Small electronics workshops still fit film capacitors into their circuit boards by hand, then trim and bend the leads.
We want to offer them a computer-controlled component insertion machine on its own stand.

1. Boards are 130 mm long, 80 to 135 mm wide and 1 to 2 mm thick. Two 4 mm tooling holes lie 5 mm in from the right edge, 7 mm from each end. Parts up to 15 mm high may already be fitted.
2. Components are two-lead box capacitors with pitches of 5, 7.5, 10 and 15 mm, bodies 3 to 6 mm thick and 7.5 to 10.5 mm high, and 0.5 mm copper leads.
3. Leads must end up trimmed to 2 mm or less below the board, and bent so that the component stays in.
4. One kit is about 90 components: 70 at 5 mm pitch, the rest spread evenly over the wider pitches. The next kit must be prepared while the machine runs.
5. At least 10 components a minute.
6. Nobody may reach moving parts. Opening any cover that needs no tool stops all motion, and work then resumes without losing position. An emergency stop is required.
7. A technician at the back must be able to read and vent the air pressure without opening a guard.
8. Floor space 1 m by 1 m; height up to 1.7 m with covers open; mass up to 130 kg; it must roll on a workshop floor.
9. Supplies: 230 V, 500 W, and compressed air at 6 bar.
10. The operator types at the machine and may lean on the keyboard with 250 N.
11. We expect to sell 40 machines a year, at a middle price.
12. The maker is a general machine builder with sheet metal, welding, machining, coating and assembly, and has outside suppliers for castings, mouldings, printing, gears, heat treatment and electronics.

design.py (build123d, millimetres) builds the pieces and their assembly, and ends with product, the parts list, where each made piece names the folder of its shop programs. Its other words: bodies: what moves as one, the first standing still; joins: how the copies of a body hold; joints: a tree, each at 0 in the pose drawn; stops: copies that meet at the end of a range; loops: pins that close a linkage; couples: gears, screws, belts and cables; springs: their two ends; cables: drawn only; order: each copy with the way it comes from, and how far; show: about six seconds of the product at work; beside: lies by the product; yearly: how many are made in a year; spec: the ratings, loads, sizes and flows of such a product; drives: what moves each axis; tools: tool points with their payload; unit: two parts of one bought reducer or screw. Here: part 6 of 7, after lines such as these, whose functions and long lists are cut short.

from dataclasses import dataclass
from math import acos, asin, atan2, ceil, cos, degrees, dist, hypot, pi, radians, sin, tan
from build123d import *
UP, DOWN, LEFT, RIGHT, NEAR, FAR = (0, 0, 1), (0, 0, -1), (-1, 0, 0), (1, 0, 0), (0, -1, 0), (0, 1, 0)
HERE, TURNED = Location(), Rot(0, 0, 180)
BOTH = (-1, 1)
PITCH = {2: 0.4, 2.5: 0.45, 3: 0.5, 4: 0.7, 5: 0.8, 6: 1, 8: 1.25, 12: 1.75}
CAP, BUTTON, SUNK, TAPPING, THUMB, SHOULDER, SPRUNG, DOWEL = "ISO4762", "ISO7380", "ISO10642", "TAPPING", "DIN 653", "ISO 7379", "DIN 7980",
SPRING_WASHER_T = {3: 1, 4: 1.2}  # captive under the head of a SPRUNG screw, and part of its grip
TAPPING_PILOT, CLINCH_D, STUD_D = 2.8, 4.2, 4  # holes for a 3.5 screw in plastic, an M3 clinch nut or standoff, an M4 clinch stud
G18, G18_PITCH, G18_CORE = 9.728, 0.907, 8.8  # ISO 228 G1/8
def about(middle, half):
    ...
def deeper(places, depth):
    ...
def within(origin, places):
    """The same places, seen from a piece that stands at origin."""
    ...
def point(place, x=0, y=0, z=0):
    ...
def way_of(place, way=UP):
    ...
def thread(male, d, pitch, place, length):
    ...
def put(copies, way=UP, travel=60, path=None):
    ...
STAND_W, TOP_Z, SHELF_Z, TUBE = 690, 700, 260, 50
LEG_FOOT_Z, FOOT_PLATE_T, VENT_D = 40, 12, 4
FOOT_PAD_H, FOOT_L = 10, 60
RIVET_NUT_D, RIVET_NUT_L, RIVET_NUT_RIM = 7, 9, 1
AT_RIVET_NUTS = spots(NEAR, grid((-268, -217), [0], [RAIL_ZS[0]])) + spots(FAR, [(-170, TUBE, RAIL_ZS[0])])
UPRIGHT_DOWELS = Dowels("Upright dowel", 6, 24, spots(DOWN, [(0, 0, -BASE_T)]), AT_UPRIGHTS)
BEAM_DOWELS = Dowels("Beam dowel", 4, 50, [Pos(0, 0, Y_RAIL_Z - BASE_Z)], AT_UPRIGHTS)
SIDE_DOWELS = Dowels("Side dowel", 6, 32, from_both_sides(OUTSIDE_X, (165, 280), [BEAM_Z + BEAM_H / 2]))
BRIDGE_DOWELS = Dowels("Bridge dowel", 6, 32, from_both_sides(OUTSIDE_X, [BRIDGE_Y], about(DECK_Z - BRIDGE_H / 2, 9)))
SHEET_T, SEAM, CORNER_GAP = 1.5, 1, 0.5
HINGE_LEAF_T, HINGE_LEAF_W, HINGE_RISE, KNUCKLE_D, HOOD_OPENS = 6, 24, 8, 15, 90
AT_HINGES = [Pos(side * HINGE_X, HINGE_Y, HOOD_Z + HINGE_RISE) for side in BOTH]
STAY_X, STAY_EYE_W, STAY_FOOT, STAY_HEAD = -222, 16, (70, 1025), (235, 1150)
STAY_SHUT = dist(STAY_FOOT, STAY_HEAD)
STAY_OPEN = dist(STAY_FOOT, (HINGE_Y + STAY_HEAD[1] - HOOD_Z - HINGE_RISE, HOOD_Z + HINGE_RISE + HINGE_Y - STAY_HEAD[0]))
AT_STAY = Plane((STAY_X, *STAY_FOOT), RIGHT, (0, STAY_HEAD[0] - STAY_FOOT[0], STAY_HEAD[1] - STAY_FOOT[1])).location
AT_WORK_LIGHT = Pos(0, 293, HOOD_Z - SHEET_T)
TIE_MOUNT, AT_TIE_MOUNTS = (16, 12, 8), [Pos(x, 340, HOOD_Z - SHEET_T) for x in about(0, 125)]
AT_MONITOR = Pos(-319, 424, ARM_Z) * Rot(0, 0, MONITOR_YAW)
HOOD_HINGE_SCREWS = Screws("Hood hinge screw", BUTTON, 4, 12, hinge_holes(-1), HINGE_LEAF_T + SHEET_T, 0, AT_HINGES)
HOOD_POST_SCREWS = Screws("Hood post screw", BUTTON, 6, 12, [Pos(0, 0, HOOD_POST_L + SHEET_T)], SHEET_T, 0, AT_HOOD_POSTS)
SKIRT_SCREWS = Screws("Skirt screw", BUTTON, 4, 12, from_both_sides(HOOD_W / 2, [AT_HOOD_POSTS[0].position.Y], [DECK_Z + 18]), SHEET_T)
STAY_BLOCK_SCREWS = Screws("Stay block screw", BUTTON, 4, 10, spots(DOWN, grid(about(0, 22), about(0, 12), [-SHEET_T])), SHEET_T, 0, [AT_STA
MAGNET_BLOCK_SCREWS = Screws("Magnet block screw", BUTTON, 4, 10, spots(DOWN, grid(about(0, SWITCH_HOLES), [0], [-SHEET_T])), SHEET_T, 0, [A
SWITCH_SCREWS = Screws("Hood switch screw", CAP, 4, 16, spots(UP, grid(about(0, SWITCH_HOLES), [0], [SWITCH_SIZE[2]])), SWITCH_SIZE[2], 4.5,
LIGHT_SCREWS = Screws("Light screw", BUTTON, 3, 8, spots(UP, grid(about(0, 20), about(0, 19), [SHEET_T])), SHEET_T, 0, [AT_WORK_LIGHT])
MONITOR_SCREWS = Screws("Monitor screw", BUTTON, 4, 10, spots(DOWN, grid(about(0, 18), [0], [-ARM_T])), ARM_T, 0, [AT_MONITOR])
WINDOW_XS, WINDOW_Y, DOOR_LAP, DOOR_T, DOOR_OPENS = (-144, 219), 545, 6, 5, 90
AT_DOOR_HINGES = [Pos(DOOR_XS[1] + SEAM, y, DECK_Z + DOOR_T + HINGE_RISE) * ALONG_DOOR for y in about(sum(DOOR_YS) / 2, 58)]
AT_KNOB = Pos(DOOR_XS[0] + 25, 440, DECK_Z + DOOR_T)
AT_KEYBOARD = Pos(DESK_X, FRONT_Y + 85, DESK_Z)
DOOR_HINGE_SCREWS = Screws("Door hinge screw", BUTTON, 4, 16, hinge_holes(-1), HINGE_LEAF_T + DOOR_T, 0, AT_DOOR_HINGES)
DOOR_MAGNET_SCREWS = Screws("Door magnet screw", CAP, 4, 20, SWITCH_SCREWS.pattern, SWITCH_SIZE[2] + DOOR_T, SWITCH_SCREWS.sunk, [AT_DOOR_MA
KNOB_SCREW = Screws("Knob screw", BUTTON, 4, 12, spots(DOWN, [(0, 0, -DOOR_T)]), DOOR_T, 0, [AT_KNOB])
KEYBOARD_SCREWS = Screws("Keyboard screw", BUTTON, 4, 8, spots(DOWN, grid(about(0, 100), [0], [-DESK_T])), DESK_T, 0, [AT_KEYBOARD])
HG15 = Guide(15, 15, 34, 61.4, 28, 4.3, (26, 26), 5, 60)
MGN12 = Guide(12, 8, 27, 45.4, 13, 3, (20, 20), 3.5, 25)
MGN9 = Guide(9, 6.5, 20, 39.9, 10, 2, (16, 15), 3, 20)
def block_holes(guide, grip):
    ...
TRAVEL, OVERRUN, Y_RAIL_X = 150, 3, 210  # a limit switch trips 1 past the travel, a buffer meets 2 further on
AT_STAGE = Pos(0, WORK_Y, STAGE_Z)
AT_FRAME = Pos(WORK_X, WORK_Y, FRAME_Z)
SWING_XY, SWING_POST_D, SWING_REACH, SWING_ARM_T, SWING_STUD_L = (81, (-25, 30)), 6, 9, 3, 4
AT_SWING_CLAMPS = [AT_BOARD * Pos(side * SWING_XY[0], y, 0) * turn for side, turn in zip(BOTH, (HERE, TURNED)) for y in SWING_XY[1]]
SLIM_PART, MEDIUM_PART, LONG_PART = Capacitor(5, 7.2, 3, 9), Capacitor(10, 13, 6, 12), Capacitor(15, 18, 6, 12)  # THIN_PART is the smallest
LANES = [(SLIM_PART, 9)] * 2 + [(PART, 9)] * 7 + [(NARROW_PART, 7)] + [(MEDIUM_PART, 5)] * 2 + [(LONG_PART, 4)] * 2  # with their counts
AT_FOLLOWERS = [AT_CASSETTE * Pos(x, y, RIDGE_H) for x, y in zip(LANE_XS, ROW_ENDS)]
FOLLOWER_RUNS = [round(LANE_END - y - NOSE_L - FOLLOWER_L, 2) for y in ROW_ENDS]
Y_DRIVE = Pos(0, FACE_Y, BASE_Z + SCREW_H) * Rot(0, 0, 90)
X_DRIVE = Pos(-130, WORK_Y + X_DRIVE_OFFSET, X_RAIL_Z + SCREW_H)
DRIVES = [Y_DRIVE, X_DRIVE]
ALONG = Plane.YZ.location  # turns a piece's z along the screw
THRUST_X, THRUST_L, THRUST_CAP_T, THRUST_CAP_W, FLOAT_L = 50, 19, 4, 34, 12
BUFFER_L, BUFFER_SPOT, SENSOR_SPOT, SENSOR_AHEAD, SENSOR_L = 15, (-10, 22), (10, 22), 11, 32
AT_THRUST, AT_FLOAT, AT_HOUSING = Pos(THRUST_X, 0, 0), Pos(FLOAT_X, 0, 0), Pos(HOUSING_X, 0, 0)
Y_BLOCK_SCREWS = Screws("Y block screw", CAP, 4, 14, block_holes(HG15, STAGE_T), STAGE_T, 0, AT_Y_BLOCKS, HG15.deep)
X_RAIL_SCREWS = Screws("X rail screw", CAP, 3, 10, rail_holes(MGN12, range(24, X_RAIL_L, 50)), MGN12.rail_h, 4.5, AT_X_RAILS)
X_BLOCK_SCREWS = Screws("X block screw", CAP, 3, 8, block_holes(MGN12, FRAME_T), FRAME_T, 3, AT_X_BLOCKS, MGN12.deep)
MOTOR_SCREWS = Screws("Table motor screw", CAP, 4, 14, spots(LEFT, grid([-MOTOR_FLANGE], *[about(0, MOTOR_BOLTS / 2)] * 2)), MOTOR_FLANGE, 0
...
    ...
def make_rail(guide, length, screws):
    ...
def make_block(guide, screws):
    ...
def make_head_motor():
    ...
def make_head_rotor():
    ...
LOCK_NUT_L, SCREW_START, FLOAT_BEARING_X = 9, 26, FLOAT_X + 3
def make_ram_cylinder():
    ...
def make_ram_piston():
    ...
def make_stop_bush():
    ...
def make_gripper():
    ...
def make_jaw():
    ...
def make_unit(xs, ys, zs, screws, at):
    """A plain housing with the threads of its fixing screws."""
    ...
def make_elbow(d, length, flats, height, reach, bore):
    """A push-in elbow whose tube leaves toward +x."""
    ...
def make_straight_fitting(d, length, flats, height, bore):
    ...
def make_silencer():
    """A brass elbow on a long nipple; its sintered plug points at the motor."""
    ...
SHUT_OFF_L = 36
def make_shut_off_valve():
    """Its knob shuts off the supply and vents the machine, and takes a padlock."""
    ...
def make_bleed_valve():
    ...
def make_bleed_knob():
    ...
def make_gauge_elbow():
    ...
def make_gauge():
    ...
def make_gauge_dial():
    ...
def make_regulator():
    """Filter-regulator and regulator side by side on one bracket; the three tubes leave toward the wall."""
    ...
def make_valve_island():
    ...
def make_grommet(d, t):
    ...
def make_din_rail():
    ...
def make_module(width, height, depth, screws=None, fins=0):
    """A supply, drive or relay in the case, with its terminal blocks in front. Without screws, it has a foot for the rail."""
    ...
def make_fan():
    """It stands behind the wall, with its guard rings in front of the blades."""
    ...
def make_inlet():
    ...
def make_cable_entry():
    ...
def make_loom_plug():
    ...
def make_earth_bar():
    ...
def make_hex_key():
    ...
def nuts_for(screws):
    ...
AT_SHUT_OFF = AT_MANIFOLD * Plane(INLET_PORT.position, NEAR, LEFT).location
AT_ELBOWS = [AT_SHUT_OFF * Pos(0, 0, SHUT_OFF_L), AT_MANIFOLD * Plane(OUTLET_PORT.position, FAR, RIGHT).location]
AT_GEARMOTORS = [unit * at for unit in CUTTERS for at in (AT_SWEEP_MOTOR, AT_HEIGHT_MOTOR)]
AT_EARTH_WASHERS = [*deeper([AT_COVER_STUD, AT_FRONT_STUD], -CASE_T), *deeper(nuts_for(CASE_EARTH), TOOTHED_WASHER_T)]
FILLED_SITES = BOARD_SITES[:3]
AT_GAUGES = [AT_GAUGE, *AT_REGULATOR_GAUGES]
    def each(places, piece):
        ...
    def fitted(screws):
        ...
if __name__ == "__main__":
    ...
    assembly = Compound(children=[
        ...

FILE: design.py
        *each([unit * AT_CUTTER_PIVOT * Pos(SLIDE_X + SLIDE_T - PIVOT_L, 0, 0) * ALONG for unit in CUTTERS], make_cutter_pivot()),  # Cutter pivot
        *each([unit * AT_OUTER_CUTTER for unit in CUTTERS], make_outer_cutter()),  # Outer cutter
        *each([unit * spot for unit in CUTTERS for spot in deeper(CUTTER_DOWELS, 10)], make_pin(CUTTER_DOWEL_D, 10)),  # Cutter dowel
        *each(CUTTERS, make_inner_cutter()),  # Inner cutter
        *fitted(INNER_CUTTER_SCREWS),  # Inner cutter screw
        *each([unit * AT_LINK for unit in CUTTERS], make_cutter_link()),  # Cutter link
        *fitted(LINK_SCREWS),  # Link screw
        *each(CUTTERS, make_scrap_spout()),  # Scrap spout
        *fitted(SPOUT_SCREWS),  # Spout screw

        AT_HEAD_PLATE * make_head_plate(),  # Head plate-1
        *fitted(HEAD_PLATE_SCREWS),  # Head plate screw
        *fitted(HEAD_PLATE_DOWELS),  # Head plate dowel
        AT_RAM_RAIL * make_rail(MGN12, RAM_RAIL_L, RAM_RAIL_SCREWS),  # Ram rail-1
        *fitted(RAM_RAIL_SCREWS),  # Ram rail screw
        *fitted(RAM_RAIL_PINS),  # Ram rail pin
        AT_RAM_BLOCK * make_block(MGN12, RAM_SCREWS),  # Ram block-1
        AT_RAM * make_ram(),  # Ram-1
        *fitted(RAM_SCREWS),  # Ram screw
        *fitted(RAM_PINS),  # Ram pin
        AT_RAM_MOUNT * make_ram_mount(),  # Ram mount-1
        *fitted(RAM_MOUNT_SCREWS),  # Ram mount screw
        AT_RAM_CYLINDER * make_ram_cylinder(),  # Ram cylinder-1
        AT_RAM_CYLINDER * make_ram_piston(),  # Ram piston-1
        *fitted(RAM_CYLINDER_SCREWS),  # Ram cylinder screw
        *fitted(RAM_ROD_SCREW),  # Ram rod screw
        AT_STOP_BUSH * make_stop_bush(),  # Ram stop bush-1
        *fitted(RAM_STOP_SCREW),  # Ram stop screw
        nuts_for(RAM_STOP_SCREW)[0] * Pos(0, 0, RAM_T) * make_nut(5),  # Ram stop nut-1
        AT_HEAD_MOTOR * make_head_motor(),  # Head motor-1
        AT_HEAD_MOTOR * make_head_rotor(),  # Head motor rotor-1
        *fitted(HEAD_MOTOR_SCREWS),  # Head motor screw
        AT_HUB * make_gripper_hub(),  # Gripper hub-1
        *fitted(FLANGE_SCREWS),  # Head flange screw
        *fitted(HUB_SCREWS),  # Hub screw
        AT_GRIPPER * make_gripper(),  # Gripper-1
        *each(AT_JAWS, make_jaw()),  # Jaw
        AT_GRIPPER * make_far_finger(),  # Far finger-1
        AT_GRIPPER * make_near_finger(),  # Near finger-1
        *fitted(FINGER_DOWELS),  # Finger dowel
        *fitted(FINGER_SCREWS),  # Finger screw
        AT_STEM_GUIDE * make_stem_guide(),  # Stem guide-1
        *fitted(STEM_GUIDE_SCREWS),  # Stem guide screw
        AT_PUSHER * make_pusher_foot(),  # Pusher foot-1
        *fitted(PUSHER_STEMS),  # Pusher stem
        *each(AT_PUSHER_SPRINGS, make_pusher_spring()),  # Pusher spring

        AT_MANIFOLD * make_manifold(),  # Manifold-1
        *fitted(MANIFOLD_SCREWS),  # Manifold screw
        AT_SHUT_OFF * make_shut_off_valve(),  # Shut-off valve-1
        *each(AT_ELBOWS, make_elbow(G18, 5, 14, 16, 22, 5)),  # Air elbow
        AT_MANIFOLD * BLEED_PORT * make_bleed_valve(),  # Bleed valve-1
        AT_MANIFOLD * BLEED_PORT * make_bleed_knob(),  # Bleed knob-1
        AT_MANIFOLD * GAUGE_PORT * make_gauge_elbow(),  # Gauge elbow-1
        *each(AT_GAUGES, make_gauge()),  # Gauge
        *each(AT_GAUGES, make_gauge_dial()),  # Gauge dial
        AT_EXHAUST * make_straight_fitting(G18, 5, 14, 22, 5),  # Exhaust fitting-1
        AT_SILENCER * make_silencer(),  # Silencer-1
        AT_REGULATOR * make_regulator(),  # Regulator-1
        *fitted(REGULATOR_SCREWS),  # Regulator screw
        *each(AT_WALL_WAYS, make_grommet(TUBE_WAY_D, SHEET_T)),  # Wall grommet
        AT_VALVES * make_valve_island(),  # Valve island-1
        *fitted(VALVE_SCREWS),  # Valve screw

        AT_TRAY * make_case_tray(),  # Case tray-1
        *fitted(CASE_EARTH),  # Case earth screw
        AT_EARTH_BAR * make_earth_bar(),  # Earth bar-1
        *each([AT_COVER_STUD, AT_FRONT_STUD], make_clinch_stud()),  # Case earth stud
        *each(AT_EARTH_WASHERS, make_ring(4.3, 8, TOOTHED_WASHER_T)),  # Case earth washer
        *each(deeper(AT_EARTH_WASHERS[:2], -TOOTHED_WASHER_T), make_nut(4)),  # Case earth nut
        *each(AT_CLINCH_NUTS, make_clinch_nut()),  # Clinch nut
        AT_FRONT * make_case_front(),  # Case front-1
        *fitted(FRONT_SCREWS),  # Front screw
        AT_BEZEL * make_bezel(),  # Bezel-1
        *fitted(BEZEL_SCREWS),  # Bezel screw
        AT_CASE_COVER * make_case_cover(),  # Case cover-1
        *fitted(CASE_COVER_SCREWS),  # Case cover screw
        AT_COMPUTER * make_unit(COMPUTER_XS, (0, 150), about(0, 130), COMPUTER_SCREWS, AT_COMPUTER),  # Computer-1
        *fitted(COMPUTER_SCREWS),  # Computer screw
        AT_SUPPLY_48 * make_module(215, 115, SUPPLY_D, MOTOR_SUPPLY_SCREWS),  # Motor supply-1
        AT_SUPPLY_24 * make_module(55, 194, SUPPLY_D, CONTROL_SUPPLY_SCREWS),  # Control supply-1
        *fitted(MOTOR_SUPPLY_SCREWS),  # Motor supply screw
        *fitted(CONTROL_SUPPLY_SCREWS),  # Control supply screw
        *each(AT_STEPPER_DRIVES, make_module(DRIVE_W, DRIVE_H, STEPPER_DRIVE_D, DRIVE_SCREWS, 8)),  # Stepper drive
        AT_SERVO_DRIVE * make_module(DRIVE_W, DRIVE_H, SERVO_DRIVE_D, DRIVE_SCREWS, 9),  # Servo drive-1
        *fitted(DRIVE_SCREWS),  # Drive screw
        AT_SAFETY_RELAY * make_module(22.5, 100, RELAY_D),  # Safety relay-1
        *each(AT_CONTACTORS, make_module(45, 80, CONTACTOR_D)),  # Contactor
        AT_DIN_RAIL * make_din_rail(),  # DIN rail-1
        *fitted(DIN_RAIL_SCREWS),  # DIN rail screw
        *each(nuts_for(DIN_RAIL_SCREWS), make_nut(4)),  # DIN rail nut
        *each(deeper(IO_SCREWS.faces(), IO_T + IO_STANDOFF), make_ring(3, CLINCH_D, IO_STANDOFF)),  # Standoff
        *each(AT_IO_BOARDS, make_io_board()),  # IO board
        *fitted(IO_SCREWS),  # Board screw
        AT_FAN * Pos(0, 0, -CASE_T) * make_fan(),  # Fan-1
        *fitted(FAN_SCREWS),  # Fan screw
        AT_INLET * make_inlet(),  # Mains inlet-1
        *fitted(INLET_SCREWS),  # Inlet screw
        AT_ENTRY * make_cable_entry(),  # Cable entry-1

        *fitted(ENTRY_SCREWS),  # Entry screw
        AT_LOOM_PLUG * make_loom_plug(),  # Loom plug-1
        *fitted(LOOM_PLUG_SCREWS),  # Loom plug screw
        *each([Plane((side * (FOAM_W + SPINE_W) / 2, CASE.position.Y, SHELF_Z), RIGHT, NEAR).location for side in BOTH], make_foam_strip()),  # Foam strip
        Plane((0, CASE.position.Y, SHELF_Z), RIGHT, NEAR).location * make_foam_spine(),  # Foam spine-1
        *each(AT_SETTING_POSTS, make_setting_post()),  # Setting post
        *fitted(SETTING_SCREWS),  # Setting screw
        Pos(312, 32, TOP_Z) * Rot(0, 0, 105) * make_hex_key(),  # Hex key-1
    ])


# ================================================================ Product
CREAM, WHITE, PURPLE, BLACK = "#d5d3c0 paint", "#dcdce0 paint", "#5c3450 anodised aluminium", "#17171a anodised aluminium"
ALU, MILD, SHEET = "aluminium 6061-T6", "mild steel S235", "steel DC01"
MADE = [
    (MILD, CREAM, ["Leg", "Apron rail", "Cross rail", "Side rail", "Foot plate", "Stand top", "Shelf"]),
    (SHEET, CREAM, ["Hood", "Operator panel", "Screw guard", "Case tray", "Table guard", "Guard side", "Keyboard shelf", "Wall stiffener"]),
    (MILD, WHITE, ["Monitor arm"]),
    (SHEET, WHITE, ["Case cover"]),
    ("galvanised steel DX51D", "zinc steel", ["Case front"]),
    (ALU, WHITE, ["Lower panel", "Band", "Left side plate", "Right side plate"]),
    (ALU, PURPLE, ["Upright", "Upright cap", "Left beam", "Right beam", "Manifold"]),
    (ALU, BLACK, ["Base plate", "End panel", "Cross beam", "Bridge", "Y stage", "Y arm", "Y nut housing", "X nut housing", "X frame", "X motor mount", "Thrust block", "Float block", "Thrust cap",
                  "Rod guide", "Lever post", "Rod foot", "Carriage", "Spindle cap", "Turntable", "Head plate", "Ram mount", "Cover rail"]),
    ("aluminium 5052-H32", BLACK, ["Guard floor", "Guard strip"]),
    (ALU, "aluminium", ["Hanger", "Cylinder head", "End cap", "Barrel", "Piston", "Tie post", "Short post", "Hood post", "Stay block", "Magnet block", "Gusset", "Bearing spacer", "Inner spacer",
                        "Pedestal", "Span bracket", "Cutter stand", "Cutter slide", "Ram", "Gripper hub", "Pusher foot"]),
    ("stainless steel 303", "stainless steel", ["Piston rod", "Eccentric", "Nut collar", "Board post"]),
    ("stainless steel 304", "stainless steel", ["Board rail", "Datum rail", "Bed rest", "Cassette bed"]),
    ("spring steel", "steel", ["Pusher spring"]),
    ("steel C45", "blackened steel", ["Lever", "Spindle", "Turn pinion", "Far finger", "Near finger"]),
    ("brass C360", "brass", ["Turn wheel"]),
    ("phosphor bronze", "bronze", ["Cutter link", "Stem guide"]),
    (ALU, "#b5654a anodised aluminium", ["Setting post"]),
    ("tool steel O1", "steel", ["Inner cutter", "Outer cutter", "Cutter pivot"]),
    ("acrylic", "#121214 plastic", ["Door pad"]),
    ("PC", "#121214 plastic", ["Side cover"]),
    ("PC", "clear", ["Guard door", "Left pane", "Right pane"]),
    ("PA12", "#d8d2b8 plastic", ["Bezel"]),
    ("PA12", "black plastic", ["Scrap funnel", "Scrap spout", "Pinion guard", "Cassette", "Follower", "Rod sleeve"]),
    ("foam", "#4d4744 foam", ["Foam strip"]),
    ("foam", "#25262b foam", ["Foam spine"]),
    ("FR4", "green plastic", ["IO board"]),
]
STANDARD = {
    "Foot nut": "ISO4035 M12", "Earth nut": "ISO4032 M5", "Base nut": "ISO4032 M8", "Hood hinge nut": "ISO4032 M4", "Panel hinge nut": "ISO4032 M4", "Arm nut": "ISO4032 M5", "Case earth nut": "ISO4032 M4",
    "Limit switch nut": "ISO4035 M8x1", "Hood bumper": "FOOT 10x3", "Standoff": "STANDOFF M3x8", "Clevis clip": "DIN6799 5", "Clinch nut": "CLINCH M3", "Case earth stud": "STUD M4x10",
    "Lift stop": "ISO4017 M6x16", "Lift stop nut": "ISO4035 M6", "Home switch nut": "ISO4035 M5x0.5", "DIN rail nut": "ISO4032 M4", "Door nut": "ISO4032 M4", "Keyboard shelf nut": "ISO4032 M5",
    "Pane nut": "ISO4032 M4", "Ram stop nut": "ISO4032 M5", "Plunger nut": "ISO4035 M5",
    "Float bearing outer": "BEARING 608", "Float bearing inner": "BEARING 608", "Spindle bearing outer": "BEARING 6805", "Spindle bearing inner": "BEARING 6805",
    "Barrel ring": "ORING 35.5x1.5", "Rod seal": "ORING 11.5x2", "Bore ring": "ORING 28.5x2",
    "Span stop": "ISO2338 4x16", "Cutter dowel": "ISO2338 2.5x10",
    "Pinion set screw": "ISO4026 M3x6", "Eccentric set screw": "ISO4026 M3x10", "Rod set screw": "ISO4026 M5x8",
}


def bought(name, finish, grams, threads=(), **more):
    return {"bought": name, "finish": finish, "grams": grams, **({"threads": list(threads)} if threads else {}), **more}


def male(d, pitch, length, z=0):
    return [thread(True, d, pitch, Pos(0, 0, z), length)]


def female(d, pitch, length, z):
    return [thread(False, d, pitch, Pos(0, 0, z), length)]


def screw_piece(screws):
    d, length = screws.size, screws.length
    if screws.kind == DOWEL:
        return {"bought": f"{DOWEL} {d}x{length}"}
    if screws.kind == THUMB:
        return bought(f"knurled thumb screw {THUMB} M{d}x{length}", "steel", round(0.09 * d ** 3), male(d, PITCH[d], length), material="steel")
    if screws.kind == SPRUNG:
        washer = SPRING_WASHER_T[d]
        return bought(f"socket cap screw M{d}x{length} with captive spring washer {SPRUNG}", "blackened steel", round(0.035 * d ** 3, 1), male(d, PITCH[d], length - washer, -washer), material="steel")
    if screws.kind == SHOULDER:
        return bought(f"shoulder screw {SHOULDER_D[d]}x{screws.grip}, thread M{d}", "steel", round(STEEL_DENSITY * make_screw(screws).volume, 1), male(d, PITCH[d], length - screws.grip, -screws.grip), material="steel")
    return {"bought": f"{screws.kind} {'' if screws.kind == TAPPING else 'M'}{d}x{length}", "finish": "blackened steel"}


def block_threads(guide, screws):
    return [thread(False, screws.size, PITCH[screws.size], place, screws.depth) for place in block_holes(guide, 0)]


TABLE_MOTOR = "closed-loop stepper motor NEMA 23 with multi-turn absolute encoder, 1.1 N m, 48 V 3 A"
TURN_MOTOR = "closed-loop stepper motor NEMA 17 with multi-turn absolute encoder, 0.45 N m, 48 V 1.7 A"
HEAD_MOTOR = "rotary module 40x62: closed-loop stepper motor with absolute encoder, 0.2 N m, 48 V 1 A, output bearing for 300 N and 5 N m, eight-way slip ring"
SPAN_MOTOR = "lead screw stepper motor NEMA 11 with multi-turn absolute encoder and Tr5x2 nut, 48 V 0.7 A"
GEARMOTOR = "flat brushless servo motor 22 mm with planetary gearhead 53:1 and multi-turn encoder, 0.5 N m (0.8 peak), 24 V 15 W"
BALL_SCREW = "ball screw 12x5 with flanged nut and machined ends"
THRUST_BEARING = "angular contact ball bearing 708, 8x22x7"
HINGE, DOOR_HINGE, STAY = "adjustable torque hinge 60x48, set to 2.5 N m", "torque hinge 60x48 with a stop at 90 degrees, 1 N m", "gas spring 15/6, stroke 126, 70 N"
SWING_CLAMP, LOOM_CONNECTOR = "spring swing clamp with M4 stud and friction hub, 15 N, for boards 0.8 to 2.4", "keyed modular connector, 35 inserts, with strain relief"
MAGNET, SAFETY_SWITCH = bought("coded magnet for a safety switch", "red plastic", 25), bought("magnetic safety switch 36x26x13, two channels, 24 V", "red plastic", 25)
RAM_CYLINDER = f"compact air cylinder 16x{RAM_CYLINDER_STROKE} with flow controls, pilot check valves and two reed switches"
GRIPPER = "electric parallel gripper with brushless servo motor and encoder, 24 V 0.3 A, stroke 8, 3 to 11 N"
PLUNGER = f"spring plunger M{PLUNGER_D}x{PLUNGER_L} with acetal pin, stroke {PLUNGER_STROKE}, 6 to 12 N"
CAPACITOR, CRANK_BEARING = "box film capacitor, pitch 5", "ball bearing MR104, 4x10x3"
GAUGE, BLEED_VALVE = "pressure gauge 40 mm, 0 to 1 MPa, G1/8", "hand bleed valve G1/8"
G18_STEM = male(G18, G18_PITCH, 5)
BOUGHT = {
    "Dolly": bought("three-wheel machine dolly with braked castors, 200 mm", "#8d8884 paint", 900, material="steel"),
    "Levelling foot": bought("levelling foot M12x50, pad 50", "zinc steel", 150, male(12, 1.75, FOOT_L - 17, FOOT_L)),
    "Rivet nut": bought("knurled blind rivet nut M5", "zinc steel", 2, female(5, PITCH[5], RIVET_NUT_RIM + RIVET_NUT_L, RIVET_NUT_RIM), material="steel"),
    "Case earth washer": bought("toothed lock washer DIN 6798 A 4.3", "zinc steel", 0.1, material="spring steel"),
    "Lead plug": bought("in-line plug and socket, moulded on its lead", "#d9d6c8 plastic", 4),
    "Spare plug": bought("data plug, moulded on its lead", "#d9d0c4 plastic", 18),
    "Grommet": bought("edge grommet for a hole of 44", "black rubber", 6, material="rubber"),
    "Riser grommet": bought(f"edge grommet for a hole of {RISER_WAY_D}", "black rubber", 2, material="rubber"),
    **{name: bought(f"edge grommet for a hole of {TUBE_WAY_D} in sheet of {t}", "black rubber", 0.7, material="rubber") for name, t in (("Floor grommet", FLOOR_T), ("Wall grommet", SHEET_T))},
    "Cable sleeve": bought("cable sleeve 5.5x7x12", "black rubber", 0.3, material="rubber"),
    "Spindle grommet": bought("split grommet 18, for five cables of 3 and a hose of 9", "black rubber", 3, material="rubber"),
    "Stage cable clamp": bought("strain relief clip 22x6", "black plastic", 4, material="PA6"), "Riser cable clamp": bought("cable bundle clip 28", "black plastic", 5, material="PA6"),
    "Crank bearing outer": bought(CRANK_BEARING, "steel", 0.7), "Crank bearing inner": bought(CRANK_BEARING, "steel", 0.4),
    "Grease nipple": bought("extended grease nipple M6", "brass", 12, male(6, 1, 6)),
    "Hinge leaf": bought(HINGE, "#27364a plastic", 22, material="acetal (POM)"),
    "Hinge base": bought(HINGE, "#27364a plastic", 28, material="acetal (POM)"),
    "Stay tube": bought(STAY, "black paint", 80), "Stay rod": bought(STAY, "chrome", 40),
    "Door hinge leaf": bought(DOOR_HINGE, "#27364a plastic", 22, material="acetal (POM)"),
    "Door hinge base": bought(DOOR_HINGE, "#27364a plastic", 28, material="acetal (POM)"),
    "Door knob": bought("mushroom knob 25 with M4 bush", "black plastic", 8, KNOB_SCREW.threads(AT_KNOB)),
    "Tie mount": bought("cable tie mount with M4 insert", "white plastic", 2, [thread(False, 4, PITCH[4], HERE, TIE_MOUNT[2])]),
    "Hood magnet": MAGNET, "Hood switch": SAFETY_SWITCH, "Door magnet": MAGNET, "Door switch": SAFETY_SWITCH,
    "Work light": bought("LED spot light 24 V 3 W", "white plastic", 45, LIGHT_SCREWS.threads(AT_WORK_LIGHT)),
    "Stop button": bought("emergency stop button 22 mm, two break contacts, 24 V", "red plastic", 45, male(22, 1, 12)),
    "Push button": bought("push button 22 mm, 24 V (start, stop, reset)", "green plastic", 25, male(22, 1, 12)),
    "Button nut": bought("ring nut M22x1", "black plastic", 2, female(22, 1, 6, 6)),
    "Data socket": bought("USB panel socket 22 mm", "black plastic", 15, male(22, 1, 12)),
    "Keyboard": bought("compact USB keyboard with trackball", "#d9d6c8 plastic", 480, KEYBOARD_SCREWS.threads(AT_KEYBOARD)),
    "Monitor": bought("5.5 inch tube monitor on a swivel foot, 24 V 15 W", "#d3d0b6 plastic", 1900, MONITOR_SCREWS.threads(AT_MONITOR)),
    "Y rail": bought("linear guide HGR15 with HGH15CA blocks", "steel", 680),
    "Y block": bought("linear guide HGR15 with HGH15CA blocks", "steel", 180, block_threads(HG15, Y_BLOCK_SCREWS)),
    "X rail": bought("linear guide MGN12, 348 long, with H blocks", "steel", 225),
    "X block": bought("linear guide MGN12, 348 long, with H blocks", "steel", 54, block_threads(MGN12, X_BLOCK_SCREWS)),
    "Span rail": bought("linear guide MGN12, 70 long, with an H block", "steel", 45),
    "Span block": bought("linear guide MGN12, 70 long, with an H block", "steel", 54, block_threads(MGN12, MOVING_STAND_SCREWS)),
    "Ram rail": bought("linear guide MGN12, 95 long, with an H block", "steel", 62),
    "Ram block": bought("linear guide MGN12, 95 long, with an H block", "steel", 54, block_threads(MGN12, RAM_SCREWS)),
    "Height rail": bought("linear guide MGN9, 55 long, with an H block", "steel", 21),
    "Height block": bought("linear guide MGN9, 55 long, with an H block", "steel", 26, block_threads(MGN9, SLIDE_SCREWS)),
    "Table motor": bought(TABLE_MOTOR, "#1d2027 paint", 200), "Table motor stator": bought(TABLE_MOTOR, "zinc steel", 380), "Table motor rotor": bought(TABLE_MOTOR, "steel", 220),
    "Coupling": bought("clamp beam coupling 25x30, bores 6.35", "aluminium", 32),
    "Thrust bearing outer": bought(THRUST_BEARING, "steel", 8), "Thrust bearing inner": bought(THRUST_BEARING, "steel", 4),
    "Screw lock nut": bought("precision lock nut M8x1", "blackened steel", 6, female(8, 1, LOCK_NUT_L, LOCK_NUT_L)),
    "Ball screw": bought(BALL_SCREW, "steel", 215, male(8, 1, 10.5, THRUST_X)), "Ball nut": bought(BALL_SCREW, "steel", 100),
    "Buffer": bought("polyurethane buffer 10x15 with M4 stud, 92 Shore A", "black rubber", 4, male(4, 0.7, 10)),
    "Limit switch": bought("inductive proximity switch M8x1, 6 mm on all metals, 24 V", "nickel", 12, male(8, 1, SENSOR_L, SENSOR_AHEAD)),
    "Turn home switch": bought("inductive proximity switch M5x0.5, 1 mm on all metals, 24 V", "nickel", 4, male(5, 0.5, HOME_L, HOME_AHEAD)),
    "Circuit board": bought("circuit board being loaded, 150x130x1.6", "#1c7a46 plastic", 58, prop=True),
    "Datum pin": bought("hardened and ground locating pin, round head 4 g6 with bullet nose, shank 3 s6", "steel", 0.5, material="steel"),
    "Diamond pin": bought("hardened and ground locating pin, diamond head 4 g6 with bullet nose, shank 3 s6", "steel", 0.4, material="steel"),
    "Clamp post": bought(SWING_CLAMP, "steel", 3, male(4, PITCH[4], SWING_STUD_L)), "Clamp arm": bought(SWING_CLAMP, "black plastic", 1),
    "Follower spring": bought("constant-force spring 3x0.05, coil 7.5, 0.4 N", "stainless steel", 0.3, material="stainless spring steel 301"),
    **{name: bought(f"row of box film capacitors {kind.length}x{kind.width}x{kind.height}, pitch {kind.pitch}", "red plastic", round(count * kind.length * kind.width * kind.height / 780, 1), prop=True)
       for name, (kind, count) in zip(("Started row", "Thin row", "Capacitor row", "Narrow row", "Medium row", "Long row"), [(SLIM_PART, LANES[0][1] - 1), *(LANES[k] for k in (1, 2, 9, 10, 12))])},
    "Fitted capacitor": bought(CAPACITOR, "red plastic", 0.6, prop=True), "Held capacitor": bought(CAPACITOR, "red plastic", 0.15, prop=True),
    "Capacitor lead": bought(CAPACITOR, "nickel", 0.01, prop=True, material="copper", flexible=True),
    "Head elbow": bought("push-in elbow M5, tube 4", "brass", 6, male(5, 0.8, 4)),
    "Flow control": bought("flow control elbow M5, tube 4", "brass", 12, male(5, 0.8, 4)),
    "Rod bush": bought("sintered bronze bush 12x16x8", "bronze", 5, material="sintered bronze"),
    "Guide bush": bought("sintered bronze bush 12x16x12", "bronze", 7, material="sintered bronze"),
    "Lever bush": bought("sintered bronze bush 10x14x10", "bronze", 5, material="sintered bronze"),
    "Piston magnet": bought("split rubber magnet ring 25x31x4", "black rubber", 4, material="rubber NBR"),
    "Piston cushion": bought("rubber washer 12.5x18x2", "black rubber", 0.3, material="rubber NBR"),
    "Reed switch": bought("cylinder reed switch on a tie rod clip, 24 V", "black plastic", 2),
    "Clevis": bought("clevis DIN 71752 G6x12", "zinc steel", 15, female(6, 1, 12, CLEVIS_REACH)),
    "Clevis pin": bought("grooved clevis pin 6x12", "steel", 4),
    "Lift rod": bought(f"hardened and ground shaft 16h6, {LIFT_ROD_L} long", "chrome", 180),
    "Plunger": bought(PLUNGER, "stainless steel", 3, male(PLUNGER_D, PITCH[PLUNGER_D], PLUNGER_L)), "Plunger pin": bought(PLUNGER, "white plastic", 0.1),
    "Scrap bin": bought("square tub, 0.9 litre", "#55585c plastic", 70, material="PP"),
    "Ball bushing": bought("flanged linear ball bushing LMK16LUU", "steel", 190),
    "Spindle nut": bought("self-locking precision bearing nut M25x1.5", "steel", 25, female(SPINDLE_D, 1.5, SPINDLE_NUT_H, SPINDLE_NUT_H)),
    "Turn motor": bought(TURN_MOTOR, "#1d2027 paint", 330, TURN_MOTOR_SCREWS.threads(AT_TURN_MOTOR)), "Turn motor rotor": bought(TURN_MOTOR, "steel", 80),
    "Span motor": bought(SPAN_MOTOR, "#1d2027 paint", 105, SPAN_MOTOR_SCREWS.threads(AT_SPAN_MOTOR)), "Span screw": bought(SPAN_MOTOR, "steel", 32), "Span nut": bought(SPAN_MOTOR, "brass", 7),
    "Head motor": bought(HEAD_MOTOR, "#1d2027 paint", 330, HEAD_MOTOR_SCREWS.threads(AT_HEAD_MOTOR)), "Head motor rotor": bought(HEAD_MOTOR, "steel", 150, FLANGE_SCREWS.threads(AT_HEAD_MOTOR)),
    "Gearmotor": bought(GEARMOTOR, "steel", 62, SWEEP_MOTOR_SCREWS.threads(AT_GEARMOTORS[0])), "Gearmotor shaft": bought(GEARMOTOR, "steel", 22),
    "Ram cylinder": bought(RAM_CYLINDER, "aluminium", 92, RAM_CYLINDER_SCREWS.threads(AT_RAM_CYLINDER)),
    "Ram piston": bought(RAM_CYLINDER, "chrome", 25, RAM_ROD_SCREW.threads(AT_RAM_CYLINDER)),
    "Ram stop bush": bought("hardened headed drill bush DIN 172 A 5.5x10", "steel", 6, material="steel"),
    "Gripper": bought(GRIPPER, "aluminium", 74, HUB_SCREWS.threads(AT_GRIPPER) + STEM_GUIDE_SCREWS.threads(AT_GRIPPER)), "Jaw": bought(GRIPPER, "steel", 3),
    "Shut-off valve": bought("lockable 3/2 shut-off valve G1/8 on a nipple, vents the machine when shut, with silencer", "#8c1f1f paint", 80, G18_STEM + female(G18, G18_PITCH, PORT_DEPTH, SHUT_OFF_L)),
    "Air elbow": bought("push-in elbow G1/8, tube 8", "nickel", 18, G18_STEM), "Exhaust fitting": bought("push-in fitting G1/8, tube 8", "nickel", 12, G18_STEM),
    "Bleed valve": bought(BLEED_VALVE, "brass", 18, G18_STEM), "Bleed knob": bought(BLEED_VALVE, "#8c1f1f plastic", 3),
    "Gauge elbow": bought("street elbow G1/8", "nickel", 35, G18_STEM + [thread(False, G18, G18_PITCH, Pos(17, 0, 20) * ALONG, 8)]),
    "Gauge": bought(GAUGE, "black plastic", 45, male(G18, G18_PITCH, 6)), "Gauge dial": bought(GAUGE, "white paint", 3),
    "Silencer": bought("elbow exhaust silencer G1/8 on a long nipple", "brass", 50, male(G18, G18_PITCH, 5.5)),
    "Regulator": bought("air service unit G1/8 on a wall bracket: filter-regulator with drain at 0.5 MPa, second regulator at 0.2 MPa, both with backflow", "#55585c paint", 420,
                        REGULATOR_SCREWS.threads(AT_REGULATOR) + [thread(False, G18, G18_PITCH, port, PORT_DEPTH + 1) for port in within(AT_REGULATOR, AT_REGULATOR_GAUGES)]),
    "Valve island": bought("valve island 24 V 5 W with two pressure zones: pressure switch, dump valve for both, two 5/2 solenoid valves with exhaust throttles", "#2a2c33 paint", 380),
    "Computer": bought("industrial computer with 12-axis motion card, 24 V 30 W", "zinc steel", 1100, COMPUTER_SCREWS.threads(AT_COMPUTER)),
    "Motor supply": bought("power supply 230 V to 48 V 7.3 A, fused", "aluminium", 760, MOTOR_SUPPLY_SCREWS.threads(AT_SUPPLY_48)),
    "Control supply": bought("power supply 230 V to 24 V 8.4 A, fused", "aluminium", 430, CONTROL_SUPPLY_SCREWS.threads(AT_SUPPLY_24)),
    "Stepper drive": bought("closed-loop stepper drive 48 V 5 A with its own logic input, 24 V 0.1 A", "black paint", 230, DRIVE_SCREWS.threads(AT_STEPPER_DRIVES[0])),
    "Servo drive": bought("five-axis brushless servo drive 24 V, 2 A each, with its own logic input, 24 V 0.1 A", "blue paint", 280, DRIVE_SCREWS.threads(AT_SERVO_DRIVE, 10)),
    "Safety relay": bought("two-channel safety relay 24 V with contactor feedback and a signal contact, with rail clip", "yellow plastic", 190),
    "Contactor": bought("contactor 24 V, three poles, 20 A at 48 V DC, with a mirror contact and rail clip", "grey plastic", 300),
    "DIN rail": bought(f"mounting rail TH35-7.5, {DIN_RAIL_L} long", "zinc steel", 39, material="steel"),
    "Fan": bought("fan 60x25 with guard, 24 V 2 W", "black plastic", 60, FAN_SCREWS.threads(AT_FAN * Pos(0, 0, -CASE_T))),
    "Mains inlet": bought("IEC C14 inlet with main switch, slow fuse 4 A and filter, 230 V", "black plastic", 75),
    "Cable entry": bought(f"socket of a {LOOM_CONNECTOR}", "#2a2c33 plastic", 110, [thread(False, 3, PITCH[3], spot, SOCKET_T) for spot in deeper(within(AT_ENTRY, LOOM_PLUG_SCREWS.faces()), PLUG_FLANGE_T)]),
    "Loom plug": bought(f"plug of a {LOOM_CONNECTOR}", "#2a2c33 plastic", 160),
    "Earth bar": bought("brass earth bar, six screw terminals", "brass", 32, CASE_EARTH.threads(AT_EARTH_BAR), material="brass"),
    "Hex key": bought("hex key 4 mm", "blackened steel", 8, prop=True),
}
THREADS = {
    "Foot plate": female(12, PITCH[12], FOOT_PLATE_T, FOOT_PLATE_T),
    "Piston": female(8, PITCH[8], ROD_THREAD_L + 2, ROD_THREAD_L + 2),
    "Piston rod": male(8, PITCH[8], ROD_THREAD_L - 2.5, ROD_L + ROD_THREAD_L) + male(6, PITCH[6], ROD_THREAD_L - 2, -2),
}


def copies(name, *numbers):
    return [f"{name}-{k}" for k in numbers or [1]]


def some(name, count, unit=0):
    """The copies that belong to one of several like units."""
    return copies(name, *range(unit * count + 1, (unit + 1) * count + 1))


def ones(*names, number=1):
    return [f"{name}-{number}" for name in names]


def screws_of(*sets, unit=None):
    return [copy for screws in sets for copy in screws.copies(unit)]


def group(name, steps, way=UP, travel=100, **more):
    return [{"group": name, "steps": steps}, put("@" + name, way, travel, **more)]


def hinge(name, on, moves, at, axis, limits=None, **more):
    return {"name": name, "type": "hinge", "on": on, "moves": moves, "at": point(at), "axis": list(axis), **({"range": list(limits)} if limits else {}), **more}


def slide(name, on, moves, at, axis, limits, **more):
    return {**hinge(name, on, moves, at, axis, limits, **more), "type": "slide"}


def drive_fixed(k):
    return [*ones("Table motor", "Table motor stator", "Thrust block", "Thrust cap", "Float block", "Float bearing outer", number=k + 1), *some("Thrust bearing outer", 2, k),
            *some("Buffer", 2, k), *some("Limit switch", 2, k), *some("Limit switch nut", 2, k), *screws_of(MOTOR_SCREWS, THRUST_CAP_SCREWS, BLOCK_SCREWS, unit=k)]


def drive_turning(k):
    return [*ones("Ball screw", "Table motor rotor", "Coupling", "Screw lock nut", "Float bearing inner", number=k + 1), *some("Thrust bearing inner", 2, k)]


def cutter_stand(k):
    return [*ones("Cutter stand", "Height rail", number=k + 1), *ones("Gearmotor", "Crank bearing outer", number=2 * k + 2), *screws_of(HEIGHT_RAIL_SCREWS, HEIGHT_RAIL_PINS, HEIGHT_MOTOR_SCREWS, unit=k)]


def eccentric(number):
    return ones("Eccentric", "Eccentric set screw", "Gearmotor shaft", "Crank bearing inner", number=number)


FITTED, HELD_PART = some("Fitted capacitor", len(FILLED_SITES)), ["Held capacitor-1", *some("Capacitor lead", 2)]
ROWS, LANE_NUMBERS = [*ones("Started row", "Thin row"), *some("Capacitor row", 7), "Narrow row-1", *some("Medium row", 2), *some("Long row", 2)], range(1, len(LANES) + 1)
FLOOR_GROMMETS, WALL_GROMMETS = [*some("Floor grommet", len(AT_FLOOR_WAYS)), "Riser grommet-1"], some("Wall grommet", len(AT_WALL_WAYS))
FINGERS, DOOR_NUTS, GUARD_NUTS = ones("Far finger", "Near finger"), some("Door nut", 6), some("Door nut", 6, 1)
CUTTER_NAMES, STAND_BODIES = ("fixed", "moving"), ("turntable", "span carriage")
bodies = {
    "frame": [],
    "hood": [*ones("Hood", "Stay block", "Magnet block", "Hood magnet", "Work light"), "Stay screw-2", *SWITCH_SCREWS.copies(1), *some("Hinge leaf", 2), *some("Hood post", 2), *some("Hood bumper", 2), *some("Hood hinge nut", 4),
             *screws_of(HOOD_HINGE_SCREWS, HOOD_POST_SCREWS, SKIRT_SCREWS, STAY_BLOCK_SCREWS, MAGNET_BLOCK_SCREWS, LIGHT_SCREWS)],
    "stay tube": ["Stay tube-1"], "stay rod": ["Stay rod-1"],
    "door": [*ones("Guard door", "Door magnet", "Door knob"), *some("Door hinge leaf", 2), *DOOR_NUTS, *screws_of(DOOR_HINGE_SCREWS, DOOR_MAGNET_SCREWS, KNOB_SCREW)],
    "Y stage": [*ones("Y stage", "Y arm", "Y nut housing", "Ball nut", "X motor mount", "Screw guard", "Stage cable clamp"), *CLAMP_SCREWS.copies(0), *some("Y block", 4), *some("X rail", 2), *drive_fixed(1), *NUT_SCREWS.copies(0),
                *screws_of(Y_BLOCK_SCREWS, Y_ARM_SCREWS, Y_HOUSING_SCREWS, X_RAIL_SCREWS, X_RAIL_PINS, X_MOUNT_SCREWS, GUARD_SCREWS)],
    "Y screw": drive_turning(0), "X screw": drive_turning(1),

    "X frame": [*ones("X frame", "X nut housing", "Circuit board", "Cassette", "Cassette bed", "Bed rest", "Board rail", "Datum rail", "Datum pin", "Diamond pin"), "Ball nut-2", *some("X block", 4), *some("Clamp post", 4), *NUT_SCREWS.copies(1),
                *ROWS, *FITTED, *screws_of(X_BLOCK_SCREWS, X_HOUSING_SCREWS, BOARD_RAIL_SCREWS, DATUM_RAIL_DOWELS, BED_REST_SCREWS, CASSETTE_PINS, CASSETTE_SCREWS)],
    **{f"clamp {n}": [f"Clamp arm-{n}"] for n in range(1, 5)},
    **{f"follower {n}": ones("Follower", "Follower spring", number=n) for n in LANE_NUMBERS},
    "piston": [*ones("Piston", "Piston rod", "Piston magnet", "Clevis", "Piston cushion", "Clevis pin", "Clevis clip"), "Bore ring-2"],
    "lever": ones("Lever", "Lever bush"),
    "carriage": [*ones("Carriage", "Bearing spacer", "Spindle cap", "Turn motor", "Turn home switch", "Home switch nut", "Pinion guard"), *ones("Clevis", "Clevis pin", "Clevis clip", number=2), *some("Ball bushing", 2),
                 *some("Spindle bearing outer", 2), *screws_of(CLEVIS_SCREW, BUSHING_SCREWS, SPINDLE_CAP_SCREWS, TURN_MOTOR_SCREWS, PINION_GUARD_SCREWS)],
    "pinion": ones("Turn pinion", "Pinion set screw", "Turn motor rotor"),
    "turntable": [*ones("Turntable", "Turn wheel", "Spindle", "Inner spacer", "Spindle grommet", "Nut collar", "Spindle nut", "Scrap funnel", "Pedestal", "Span rail", "Span bracket", "Span motor"),
                  *some("Spindle bearing inner", 2), *some("Span stop", 2), *some("Board post", 2), *some("Plunger", 2), *some("Plunger nut", 2), *cutter_stand(0),
                  *screws_of(TURNTABLE_SCREWS, FUNNEL_SCREWS, FIXED_STAND_SCREWS, FIXED_STAND_DOWELS, SPAN_RAIL_SCREWS, SPAN_RAIL_PINS, SPAN_BRACKET_SCREWS, SPAN_MOTOR_SCREWS)],
    **{f"plunger {n}": [f"Plunger pin-{n}"] for n in (1, 2)},
    "span screw": ["Span screw-1"],
    "span carriage": [*ones("Span block", "Span nut"), *cutter_stand(1), *screws_of(MOVING_STAND_SCREWS, MOVING_STAND_PINS, SPAN_NUT_SCREWS)],
    "ram": [*ones("Ram", "Ram block", "Ram piston", "Ram stop nut", "Head motor"), *screws_of(RAM_SCREWS, RAM_PINS, RAM_ROD_SCREW, RAM_STOP_SCREW, HEAD_MOTOR_SCREWS)],
    "gripper": [*ones("Gripper", "Gripper hub", "Head motor rotor", "Stem guide"), *some("Pusher spring", 2), *screws_of(HUB_SCREWS, FLANGE_SCREWS, STEM_GUIDE_SCREWS)],
    "pusher": ["Pusher foot-1", *PUSHER_STEMS.copies(), *HELD_PART],
    **{f"jaw {k + 1}": [f"Jaw-{k + 1}", FINGERS[k], *screws_of(FINGER_SCREWS, FINGER_DOWELS, unit=k)] for k in (0, 1)},
}
HALF_TRAVEL, HALF_TURN, SPAN_TRAVEL = about(0, TRAVEL / 2 + OVERRUN), (-180, 180), round(SPANS[1] - SPANS[0], 2)
SPAN_RANGE = (-SPAN_OVERRUN, round(SPAN_TRAVEL + SPAN_OVERRUN, 2))
HEIGHTS = [round(LEAD_LENGTH - length, 2) for length in reversed(LEAD_LENGTHS)]


def jaws(opening):
    return {"jaw 1": opening, "jaw 2": opening}


joints = [
    # Weight 7.6 N m at most, gas spring 2.5 to 7: the hinges' 5 N m hold what is left from 15 degrees up, and 32 N lift the edge
    hinge("hood", "frame", "hood", AT_HINGES[0], LEFT, (0, HOOD_OPENS), holds_by=["Hinge leaf-1", "Hinge base-1"]),
    hinge("stay swing", "frame", "stay tube", AT_STAY, RIGHT, (-5, 20)),
    slide("stay stroke", "stay tube", "stay rod", AT_STAY, way_of(AT_STAY), (0, round(STAY_OPEN - STAY_SHUT, 2))),
    hinge("door", "frame", "door", AT_DOOR_HINGES[0], FAR, (0, DOOR_OPENS), holds_by=["Door hinge leaf-1", "Door hinge base-1"]),
    slide("Y", "frame", "Y stage", AT_STAGE, FAR, HALF_TRAVEL),
    hinge("Y screw", "frame", "Y screw", Y_DRIVE * AT_THRUST, FAR),
    slide("X", "Y stage", "X frame", AT_FRAME, RIGHT, HALF_TRAVEL),
    hinge("X screw", "Y stage", "X screw", X_DRIVE * AT_THRUST, RIGHT),
    *[hinge(f"clamp {n}", "X frame", f"clamp {n}", at, UP, holds_by=ones("Clamp arm", "Clamp post", number=n)) for n, at in enumerate(AT_SWING_CLAMPS, 1)],
    # A follower lifts out at the rear of its lane, for loading. It goes on down the lane as the row is used up; the rows are drawn full
    *[slide(f"follower {n}", "X frame", f"follower {n}", at, FAR, (0, run), lifts_off=True) for n, at, run in zip(LANE_NUMBERS, AT_FOLLOWERS, FOLLOWER_RUNS)],
    slide("lift", "frame", "piston", AT_PISTON, DOWN, (0, LIFT)),
    hinge("lever", "frame", "lever", AT_PIVOT, RIGHT, (0, round(2 * LEVER_TILT, 2))),
    slide("tool rise", "frame", "carriage", AT_CARRIAGE, UP, (0, LIFT)),
    hinge("tool turn", "carriage", "turntable", AT_SPINDLE, UP, HALF_TURN),
    *[slide(f"plunger {n}", "turntable", f"plunger {n}", at, DOWN, (0, PLUNGER_STROKE), holds_by="load") for n, at in enumerate(AT_PLUNGERS, 1)],
    hinge("turn pinion", "carriage", "pinion", AT_PINION, UP),
    slide("cutter span", "turntable", "span carriage", AT_SPAN_BLOCK, RIGHT, SPAN_RANGE),
    hinge("span screw", "turntable", "span screw", AT_SPAN_MOTOR, RIGHT),
    slide("ram", "frame", "ram", AT_RAM_BLOCK, DOWN, (0, RAM_STROKE)),
    hinge("head turn", "ram", "gripper", AT_HEAD_MOTOR, UP, HALF_TURN),
    # The held part ends their range; without it they close on the pusher's toe
    *[slide(f"jaw {k + 1}", "gripper", f"jaw {k + 1}", AT_GRIPPER, way_of(AT_JAWS[k], FAR), (0, JAW_STROKE)) for k in (0, 1)],
    slide("pusher", "gripper", "pusher", AT_PUSHER, UP, PUSHER_TRAVEL, after=jaws(JAW_STROKE), holds_by="load"),
]
loops = [
    {"between": ["stay rod", "hood"], "at": [STAY_X, *STAY_HEAD], "axis": RIGHT},
    *[{"between": ["lever", body], "at": point(at), "axis": RIGHT, "type": "slot", "along": way_of(AT_LEVER, RIGHT)} for body, at in zip(("piston", "carriage"), AT_CLEVISES)],
]


def drive(joint, fixed, moving, rated, peak, speed):
    return {"joint": joint, "by": [fixed, moving], "rated": rated, "peak": peak, "speed": speed}


# Table: 0.55 N m up to 100 mm/s and 1.1 N m at rest, on a lead of 5 at 90%; 220 N are left at full speed.
# The ram works at 0.5 MPa. The lift has 0.2: it carries 45 N, and what is left cannot bend the cutters' shafts if they meet a rail.
# Cutter sweep: at the link's worst angle and after friction, 200 N at the edge; a copper lead of 0.8 takes 150.
drives = [
    drive("Y", "Table motor stator-1", "Table motor rotor-1", 600, 1200, 250),
    drive("X", "Table motor stator-2", "Table motor rotor-2", 600, 1200, 250),
    drive("lift", "Barrel-1", "Piston-1", 160, 160, 150),
    drive("tool turn", "Turn motor-1", "Turn motor rotor-1", 1.2, 1.7, 360),
    drive("cutter span", "Span motor-1", "Span screw-1", 50, 80, 30),
    drive("ram", "Ram cylinder-1", "Ram piston-1", 100, 100, 200),
    drive("head turn", "Head motor-1", "Head motor rotor-1", 0.15, 0.2, 360),
    *[drive(f"jaw {k}", "Gripper-1", f"Jaw-{k}", 11, 11, 50) for k in (1, 2)],
]
for k, (name, unit) in enumerate(zip(CUTTER_NAMES, CUTTERS)):
    cutter, inward = f"{name} cutter", way_of(unit, LEFT)
    bodies |= {
        f"{cutter} slide": [*ones("Cutter slide", "Height block", "Inner cutter", "Cutter pivot", "Scrap spout", number=k + 1), *ones("Gearmotor", "Crank bearing outer", number=2 * k + 1), *some("Cutter dowel", 2, k),
                            *screws_of(SLIDE_SCREWS, SLIDE_PINS, SWEEP_MOTOR_SCREWS, INNER_CUTTER_SCREWS, SPOUT_SCREWS, unit=k)],
        f"{cutter} blade": [f"Outer cutter-{k + 1}", *LINK_SCREWS.copies(k)],
        f"{cutter} link": [f"Cutter link-{k + 1}"], f"{cutter} crank": eccentric(2 * k + 1), f"{cutter} lifter": eccentric(2 * k + 2),
    }
    joints += [  # lifter and crank could turn further; these are the controller's ranges
        slide(f"{cutter} height", STAND_BODIES[k], f"{cutter} slide", unit * AT_HEIGHT_BLOCK, UP, HEIGHTS),
        hinge(f"{cutter} lifter", STAND_BODIES[k], f"{cutter} lifter", unit * AT_HEIGHT_MOTOR, inward, [round(-degrees(asin(z / THROW)), 2) - 0.05 * side for z, side in zip(reversed(HEIGHTS), (1, -1))]),
        hinge(f"{cutter} sweep", f"{cutter} slide", f"{cutter} blade", unit * AT_CUTTER_PIVOT, inward, (0, SWEEP)),
        hinge(f"{cutter} crank", f"{cutter} slide", f"{cutter} crank", unit * AT_SWEEP_MOTOR, inward, (0, 108)),
        hinge(f"{cutter} link", f"{cutter} crank", f"{cutter} link", unit * AT_LINK, inward, (-115, 0)),
    ]
    loops += [
        {"between": [f"{cutter} link", f"{cutter} blade"], "at": point(unit, 0, *ROCKER_PIN), "axis": inward},
        {"between": [f"{cutter} slide", f"{cutter} lifter"], "at": point(unit, SLIDE_X + SLIDE_T - 2, GEARMOTOR_Y + THROW, HEIGHT_MOTOR_Z), "axis": inward, "type": "slot", "along": way_of(unit, FAR)},
    ]
    drives += [
        drive(f"{cutter} height", f"Gearmotor-{2 * k + 2}", f"Gearmotor shaft-{2 * k + 2}", 100, 160, 20),
        drive(f"{cutter} sweep", f"Gearmotor-{2 * k + 1}", f"Gearmotor shaft-{2 * k + 1}", 1.85, 2.9, 130),
    ]

CLINCH_NUTS = some("Clinch nut", len(AT_CLINCH_NUTS))
TRAY_NUTS, FRONT_NUTS = CLINCH_NUTS[:-len(FRONT_SCREWS.pattern)], CLINCH_NUTS[-len(FRONT_SCREWS.pattern):]
RAILS = [["Apron rail-1", 1, 2], ["Cross rail-1", 1, 2], ["Cross rail-2", 3, 4], ["Cross rail-3", 3, 4], ["Side rail-1", 1, 3], ["Side rail-2", 1, 3], ["Side rail-3", 2, 4], ["Side rail-4", 2, 4]]
# Each pin is tight in one piece and slips into the others
PIN_SEATS = [
    (UPRIGHT_DOWELS, some("Upright", 4)), (BEAM_DOWELS, some("Upright", 4)), (SIDE_DOWELS, ones("Left side plate", "Right side plate")), (BRIDGE_DOWELS, ["Bridge-1"]), (HEAD_PLATE_DOWELS, ["Bridge-1"]),
    (ROD_FOOT_DOWELS, ["Base plate-1"]), (Y_RAIL_PINS, ["Left beam-1"]), (X_RAIL_PINS, ["Y stage-1"]), (DATUM_RAIL_DOWELS, ["X frame-1"]), (CASSETTE_PINS, ones("Bed rest", "Datum rail")),
    (SPAN_RAIL_PINS, ["Turntable-1"]), (FIXED_STAND_DOWELS, ["Turntable-1"]), (MOVING_STAND_PINS, ["Cutter stand-2"]), (HEIGHT_RAIL_PINS, some("Cutter stand", 2)), (SLIDE_PINS, some("Cutter slide", 2)),
    (RAM_RAIL_PINS, ["Head plate-1"]), (RAM_PINS, ["Ram-1"]), (FINGER_DOWELS, some("Jaw", 2)),
]
joins = [
    # Threads on the table, clinch unit, cylinders, head and hood go in with medium thread locker, but for those of the board rail, the cassette, the cutters, the stops and the plastic guards.
    *[[pin, seats[k * len(seats) // len(dowels.copies())], "press"] for dowels, seats in PIN_SEATS for k, pin in enumerate(dowels.copies())],
    # MIG welds, ground flush; top and shelf are stitched to their rails
    *[[rail, f"Leg-{leg}", "weld"] for rail, *legs in RAILS for leg in legs],
    *[[f"Foot plate-{k}", f"Leg-{k}", "weld"] for k in range(1, 5)],
    *[["Stand top-1", rail, "weld"] for rail in ("Apron rail-1", "Cross rail-2", "Side rail-1", "Side rail-3")],
    *[["Shelf-1", rail, "weld"] for rail in ("Cross rail-1", "Cross rail-3", "Side rail-2", "Side rail-4")],
    *[[copy, "Table guard-1", "weld"] for copy in some("Guard side", 2)],
    *[[f"Levelling foot-{k}", f"Dolly-{k}", "rests"] for k in range(1, 5)],
    *[[copy, "Shelf-1", "rests"] for copy in ("Case tray-1", "Scrap bin-1", *some("Spare plug", 2))], ["Hex key-1", "Stand top-1", "rests"], *[[copy, "Stand top-1", "rests"] for copy in some("Setting post", 2)],
    *[[copy, "Case cover-1", "glue"] for copy in ("Foam strip-1", "Foam strip-2", "Foam spine-1")],
    # Standoffs, clinch nuts and studs lock in the sheet by an undercut that is not drawn
    *[[copy, "Case tray-1", "press"] for copy in some("Standoff", 2 * len(IO_HOLES)) + TRAY_NUTS], *[[copy, "Case front-1", "press"] for copy in (*FRONT_NUTS, "Case earth stud-2")],
    ["Case earth stud-1", "Case cover-1", "press"], *[[copy, "DIN rail-1", "clamp"] for copy in ("Safety relay-1", *some("Contactor", 2))],
    ["Grommet-1", "Base plate-1", "press"], ["Cable sleeve-1", "Lower panel-1", "press"], ["Cable sleeve-2", "Operator panel-1", "press"], ["Spindle grommet-1", "Spindle-1", "press"],
    *[[copy, "Guard floor-1", "press"] for copy in FLOOR_GROMMETS], *[[copy, "Table guard-1", "press"] for copy in WALL_GROMMETS],
    *[[copy, "Apron rail-1", "crimp"] for copy in some("Rivet nut", len(AT_RIVET_NUTS))],
    # Retaining compound lets each crank bearing find the line of its gearhead
    *[join for k, seat_in in enumerate(("Cutter slide-1", "Cutter stand-1", "Cutter slide-2", "Cutter stand-2"), 1)
      for join in ([f"Crank bearing outer-{k}", seat_in, "glue"], [f"Crank bearing inner-{k}", f"Gearmotor shaft-{k}", "glue"])],
    *[[f"Hood bumper-{k}", f"Hood post-{k}", "glue"] for k in (1, 2)],
    *[[f"Coupling-{k}", f"{shaft}-{k}", "clamp"] for k in (1, 2) for shaft in ("Ball screw", "Table motor rotor")],
    *[[f"Float bearing inner-{k}", f"Ball screw-{k}", "press"] for k in (1, 2)],
    *[[copy, "Datum rail-1", "press"] for copy in ones("Datum pin", "Diamond pin")], *[["Circuit board-1", copy, "rests"] for copy in ones("Board rail", "Datum rail")],
    *[[copy, "Cassette-1", "rests"] for copy in ROWS], *[[*ones("Follower spring", "Follower", number=n), "rests"] for n in LANE_NUMBERS],
    *[[copy, "Circuit board-1", "rests"] for copy in FITTED],  # their bent leads hold them
    ["Rod bush-1", "End cap-1", "press"], ["Guide bush-1", "Rod guide-1", "press"], ["Lever bush-1", "Lever-1", "press"], ["Ram stop bush-1", "Ram mount-1", "press"],
    ["Piston cushion-1", "Piston-1", "glue"],
    ["Reed switch-1", "Tie post-2", "clamp"], ["Reed switch-2", "Tie post-1", "clamp"],
    *[[copy, "Turntable-1", "press"] for copy in some("Span stop", 2) + some("Board post", 2)],
    *[[copy, f"Cutter slide-{k + 1}", "press"] for k in (0, 1) for copy in (f"Cutter pivot-{k + 1}", *some("Cutter dowel", 2, k))],
]


def bearing(name, number, way, travel):
    return put(ones(f"{name} outer", f"{name} inner", number=number), way, travel)


def drive_steps(k):
    """Thrust end first; the screw comes through the nut housing, and the floating end and the motor follow."""
    n, along, back = k + 1, way_of(DRIVES[k], RIGHT), way_of(DRIVES[k], LEFT)
    ends = lambda name, way, e: [put(f"{name}-{2 * k + e}", way, 45)]
    feet = BLOCK_SCREWS.copies(k)
    return [
        *group(f"thrust end {n}", [put(f"Thrust block-{n}"), bearing("Thrust bearing", 2 * k + 2, back, 20), bearing("Thrust bearing", 2 * k + 1, back, 20), put(f"Thrust cap-{n}", back, 10),
                                   *THRUST_CAP_SCREWS.steps(k), *ends("Limit switch", along, 1), *ends("Limit switch nut", along, 1), *ends("Buffer", along, 1)], UP, 80),
        put(feet[:2], UP, 30),
        put(ones("Ball screw", "Ball nut", number=n), along, 280), *NUT_SCREWS.steps(k), put(f"Screw lock nut-{n}", back, 26),
        bearing("Float bearing", n, along, 12),
        *group(f"floating end {n}", [put(f"Float block-{n}"), *ends("Limit switch", back, 2), *ends("Limit switch nut", back, 2), *ends("Buffer", back, 2)], along, 40),
        put(feet[2:], UP, 30),
        *group(f"table motor {n}", [put(ones("Table motor", "Table motor stator", "Table motor rotor", number=n)), put(f"Coupling-{n}", along, 20)], back, 45), *MOTOR_SCREWS.steps(k),
    ]
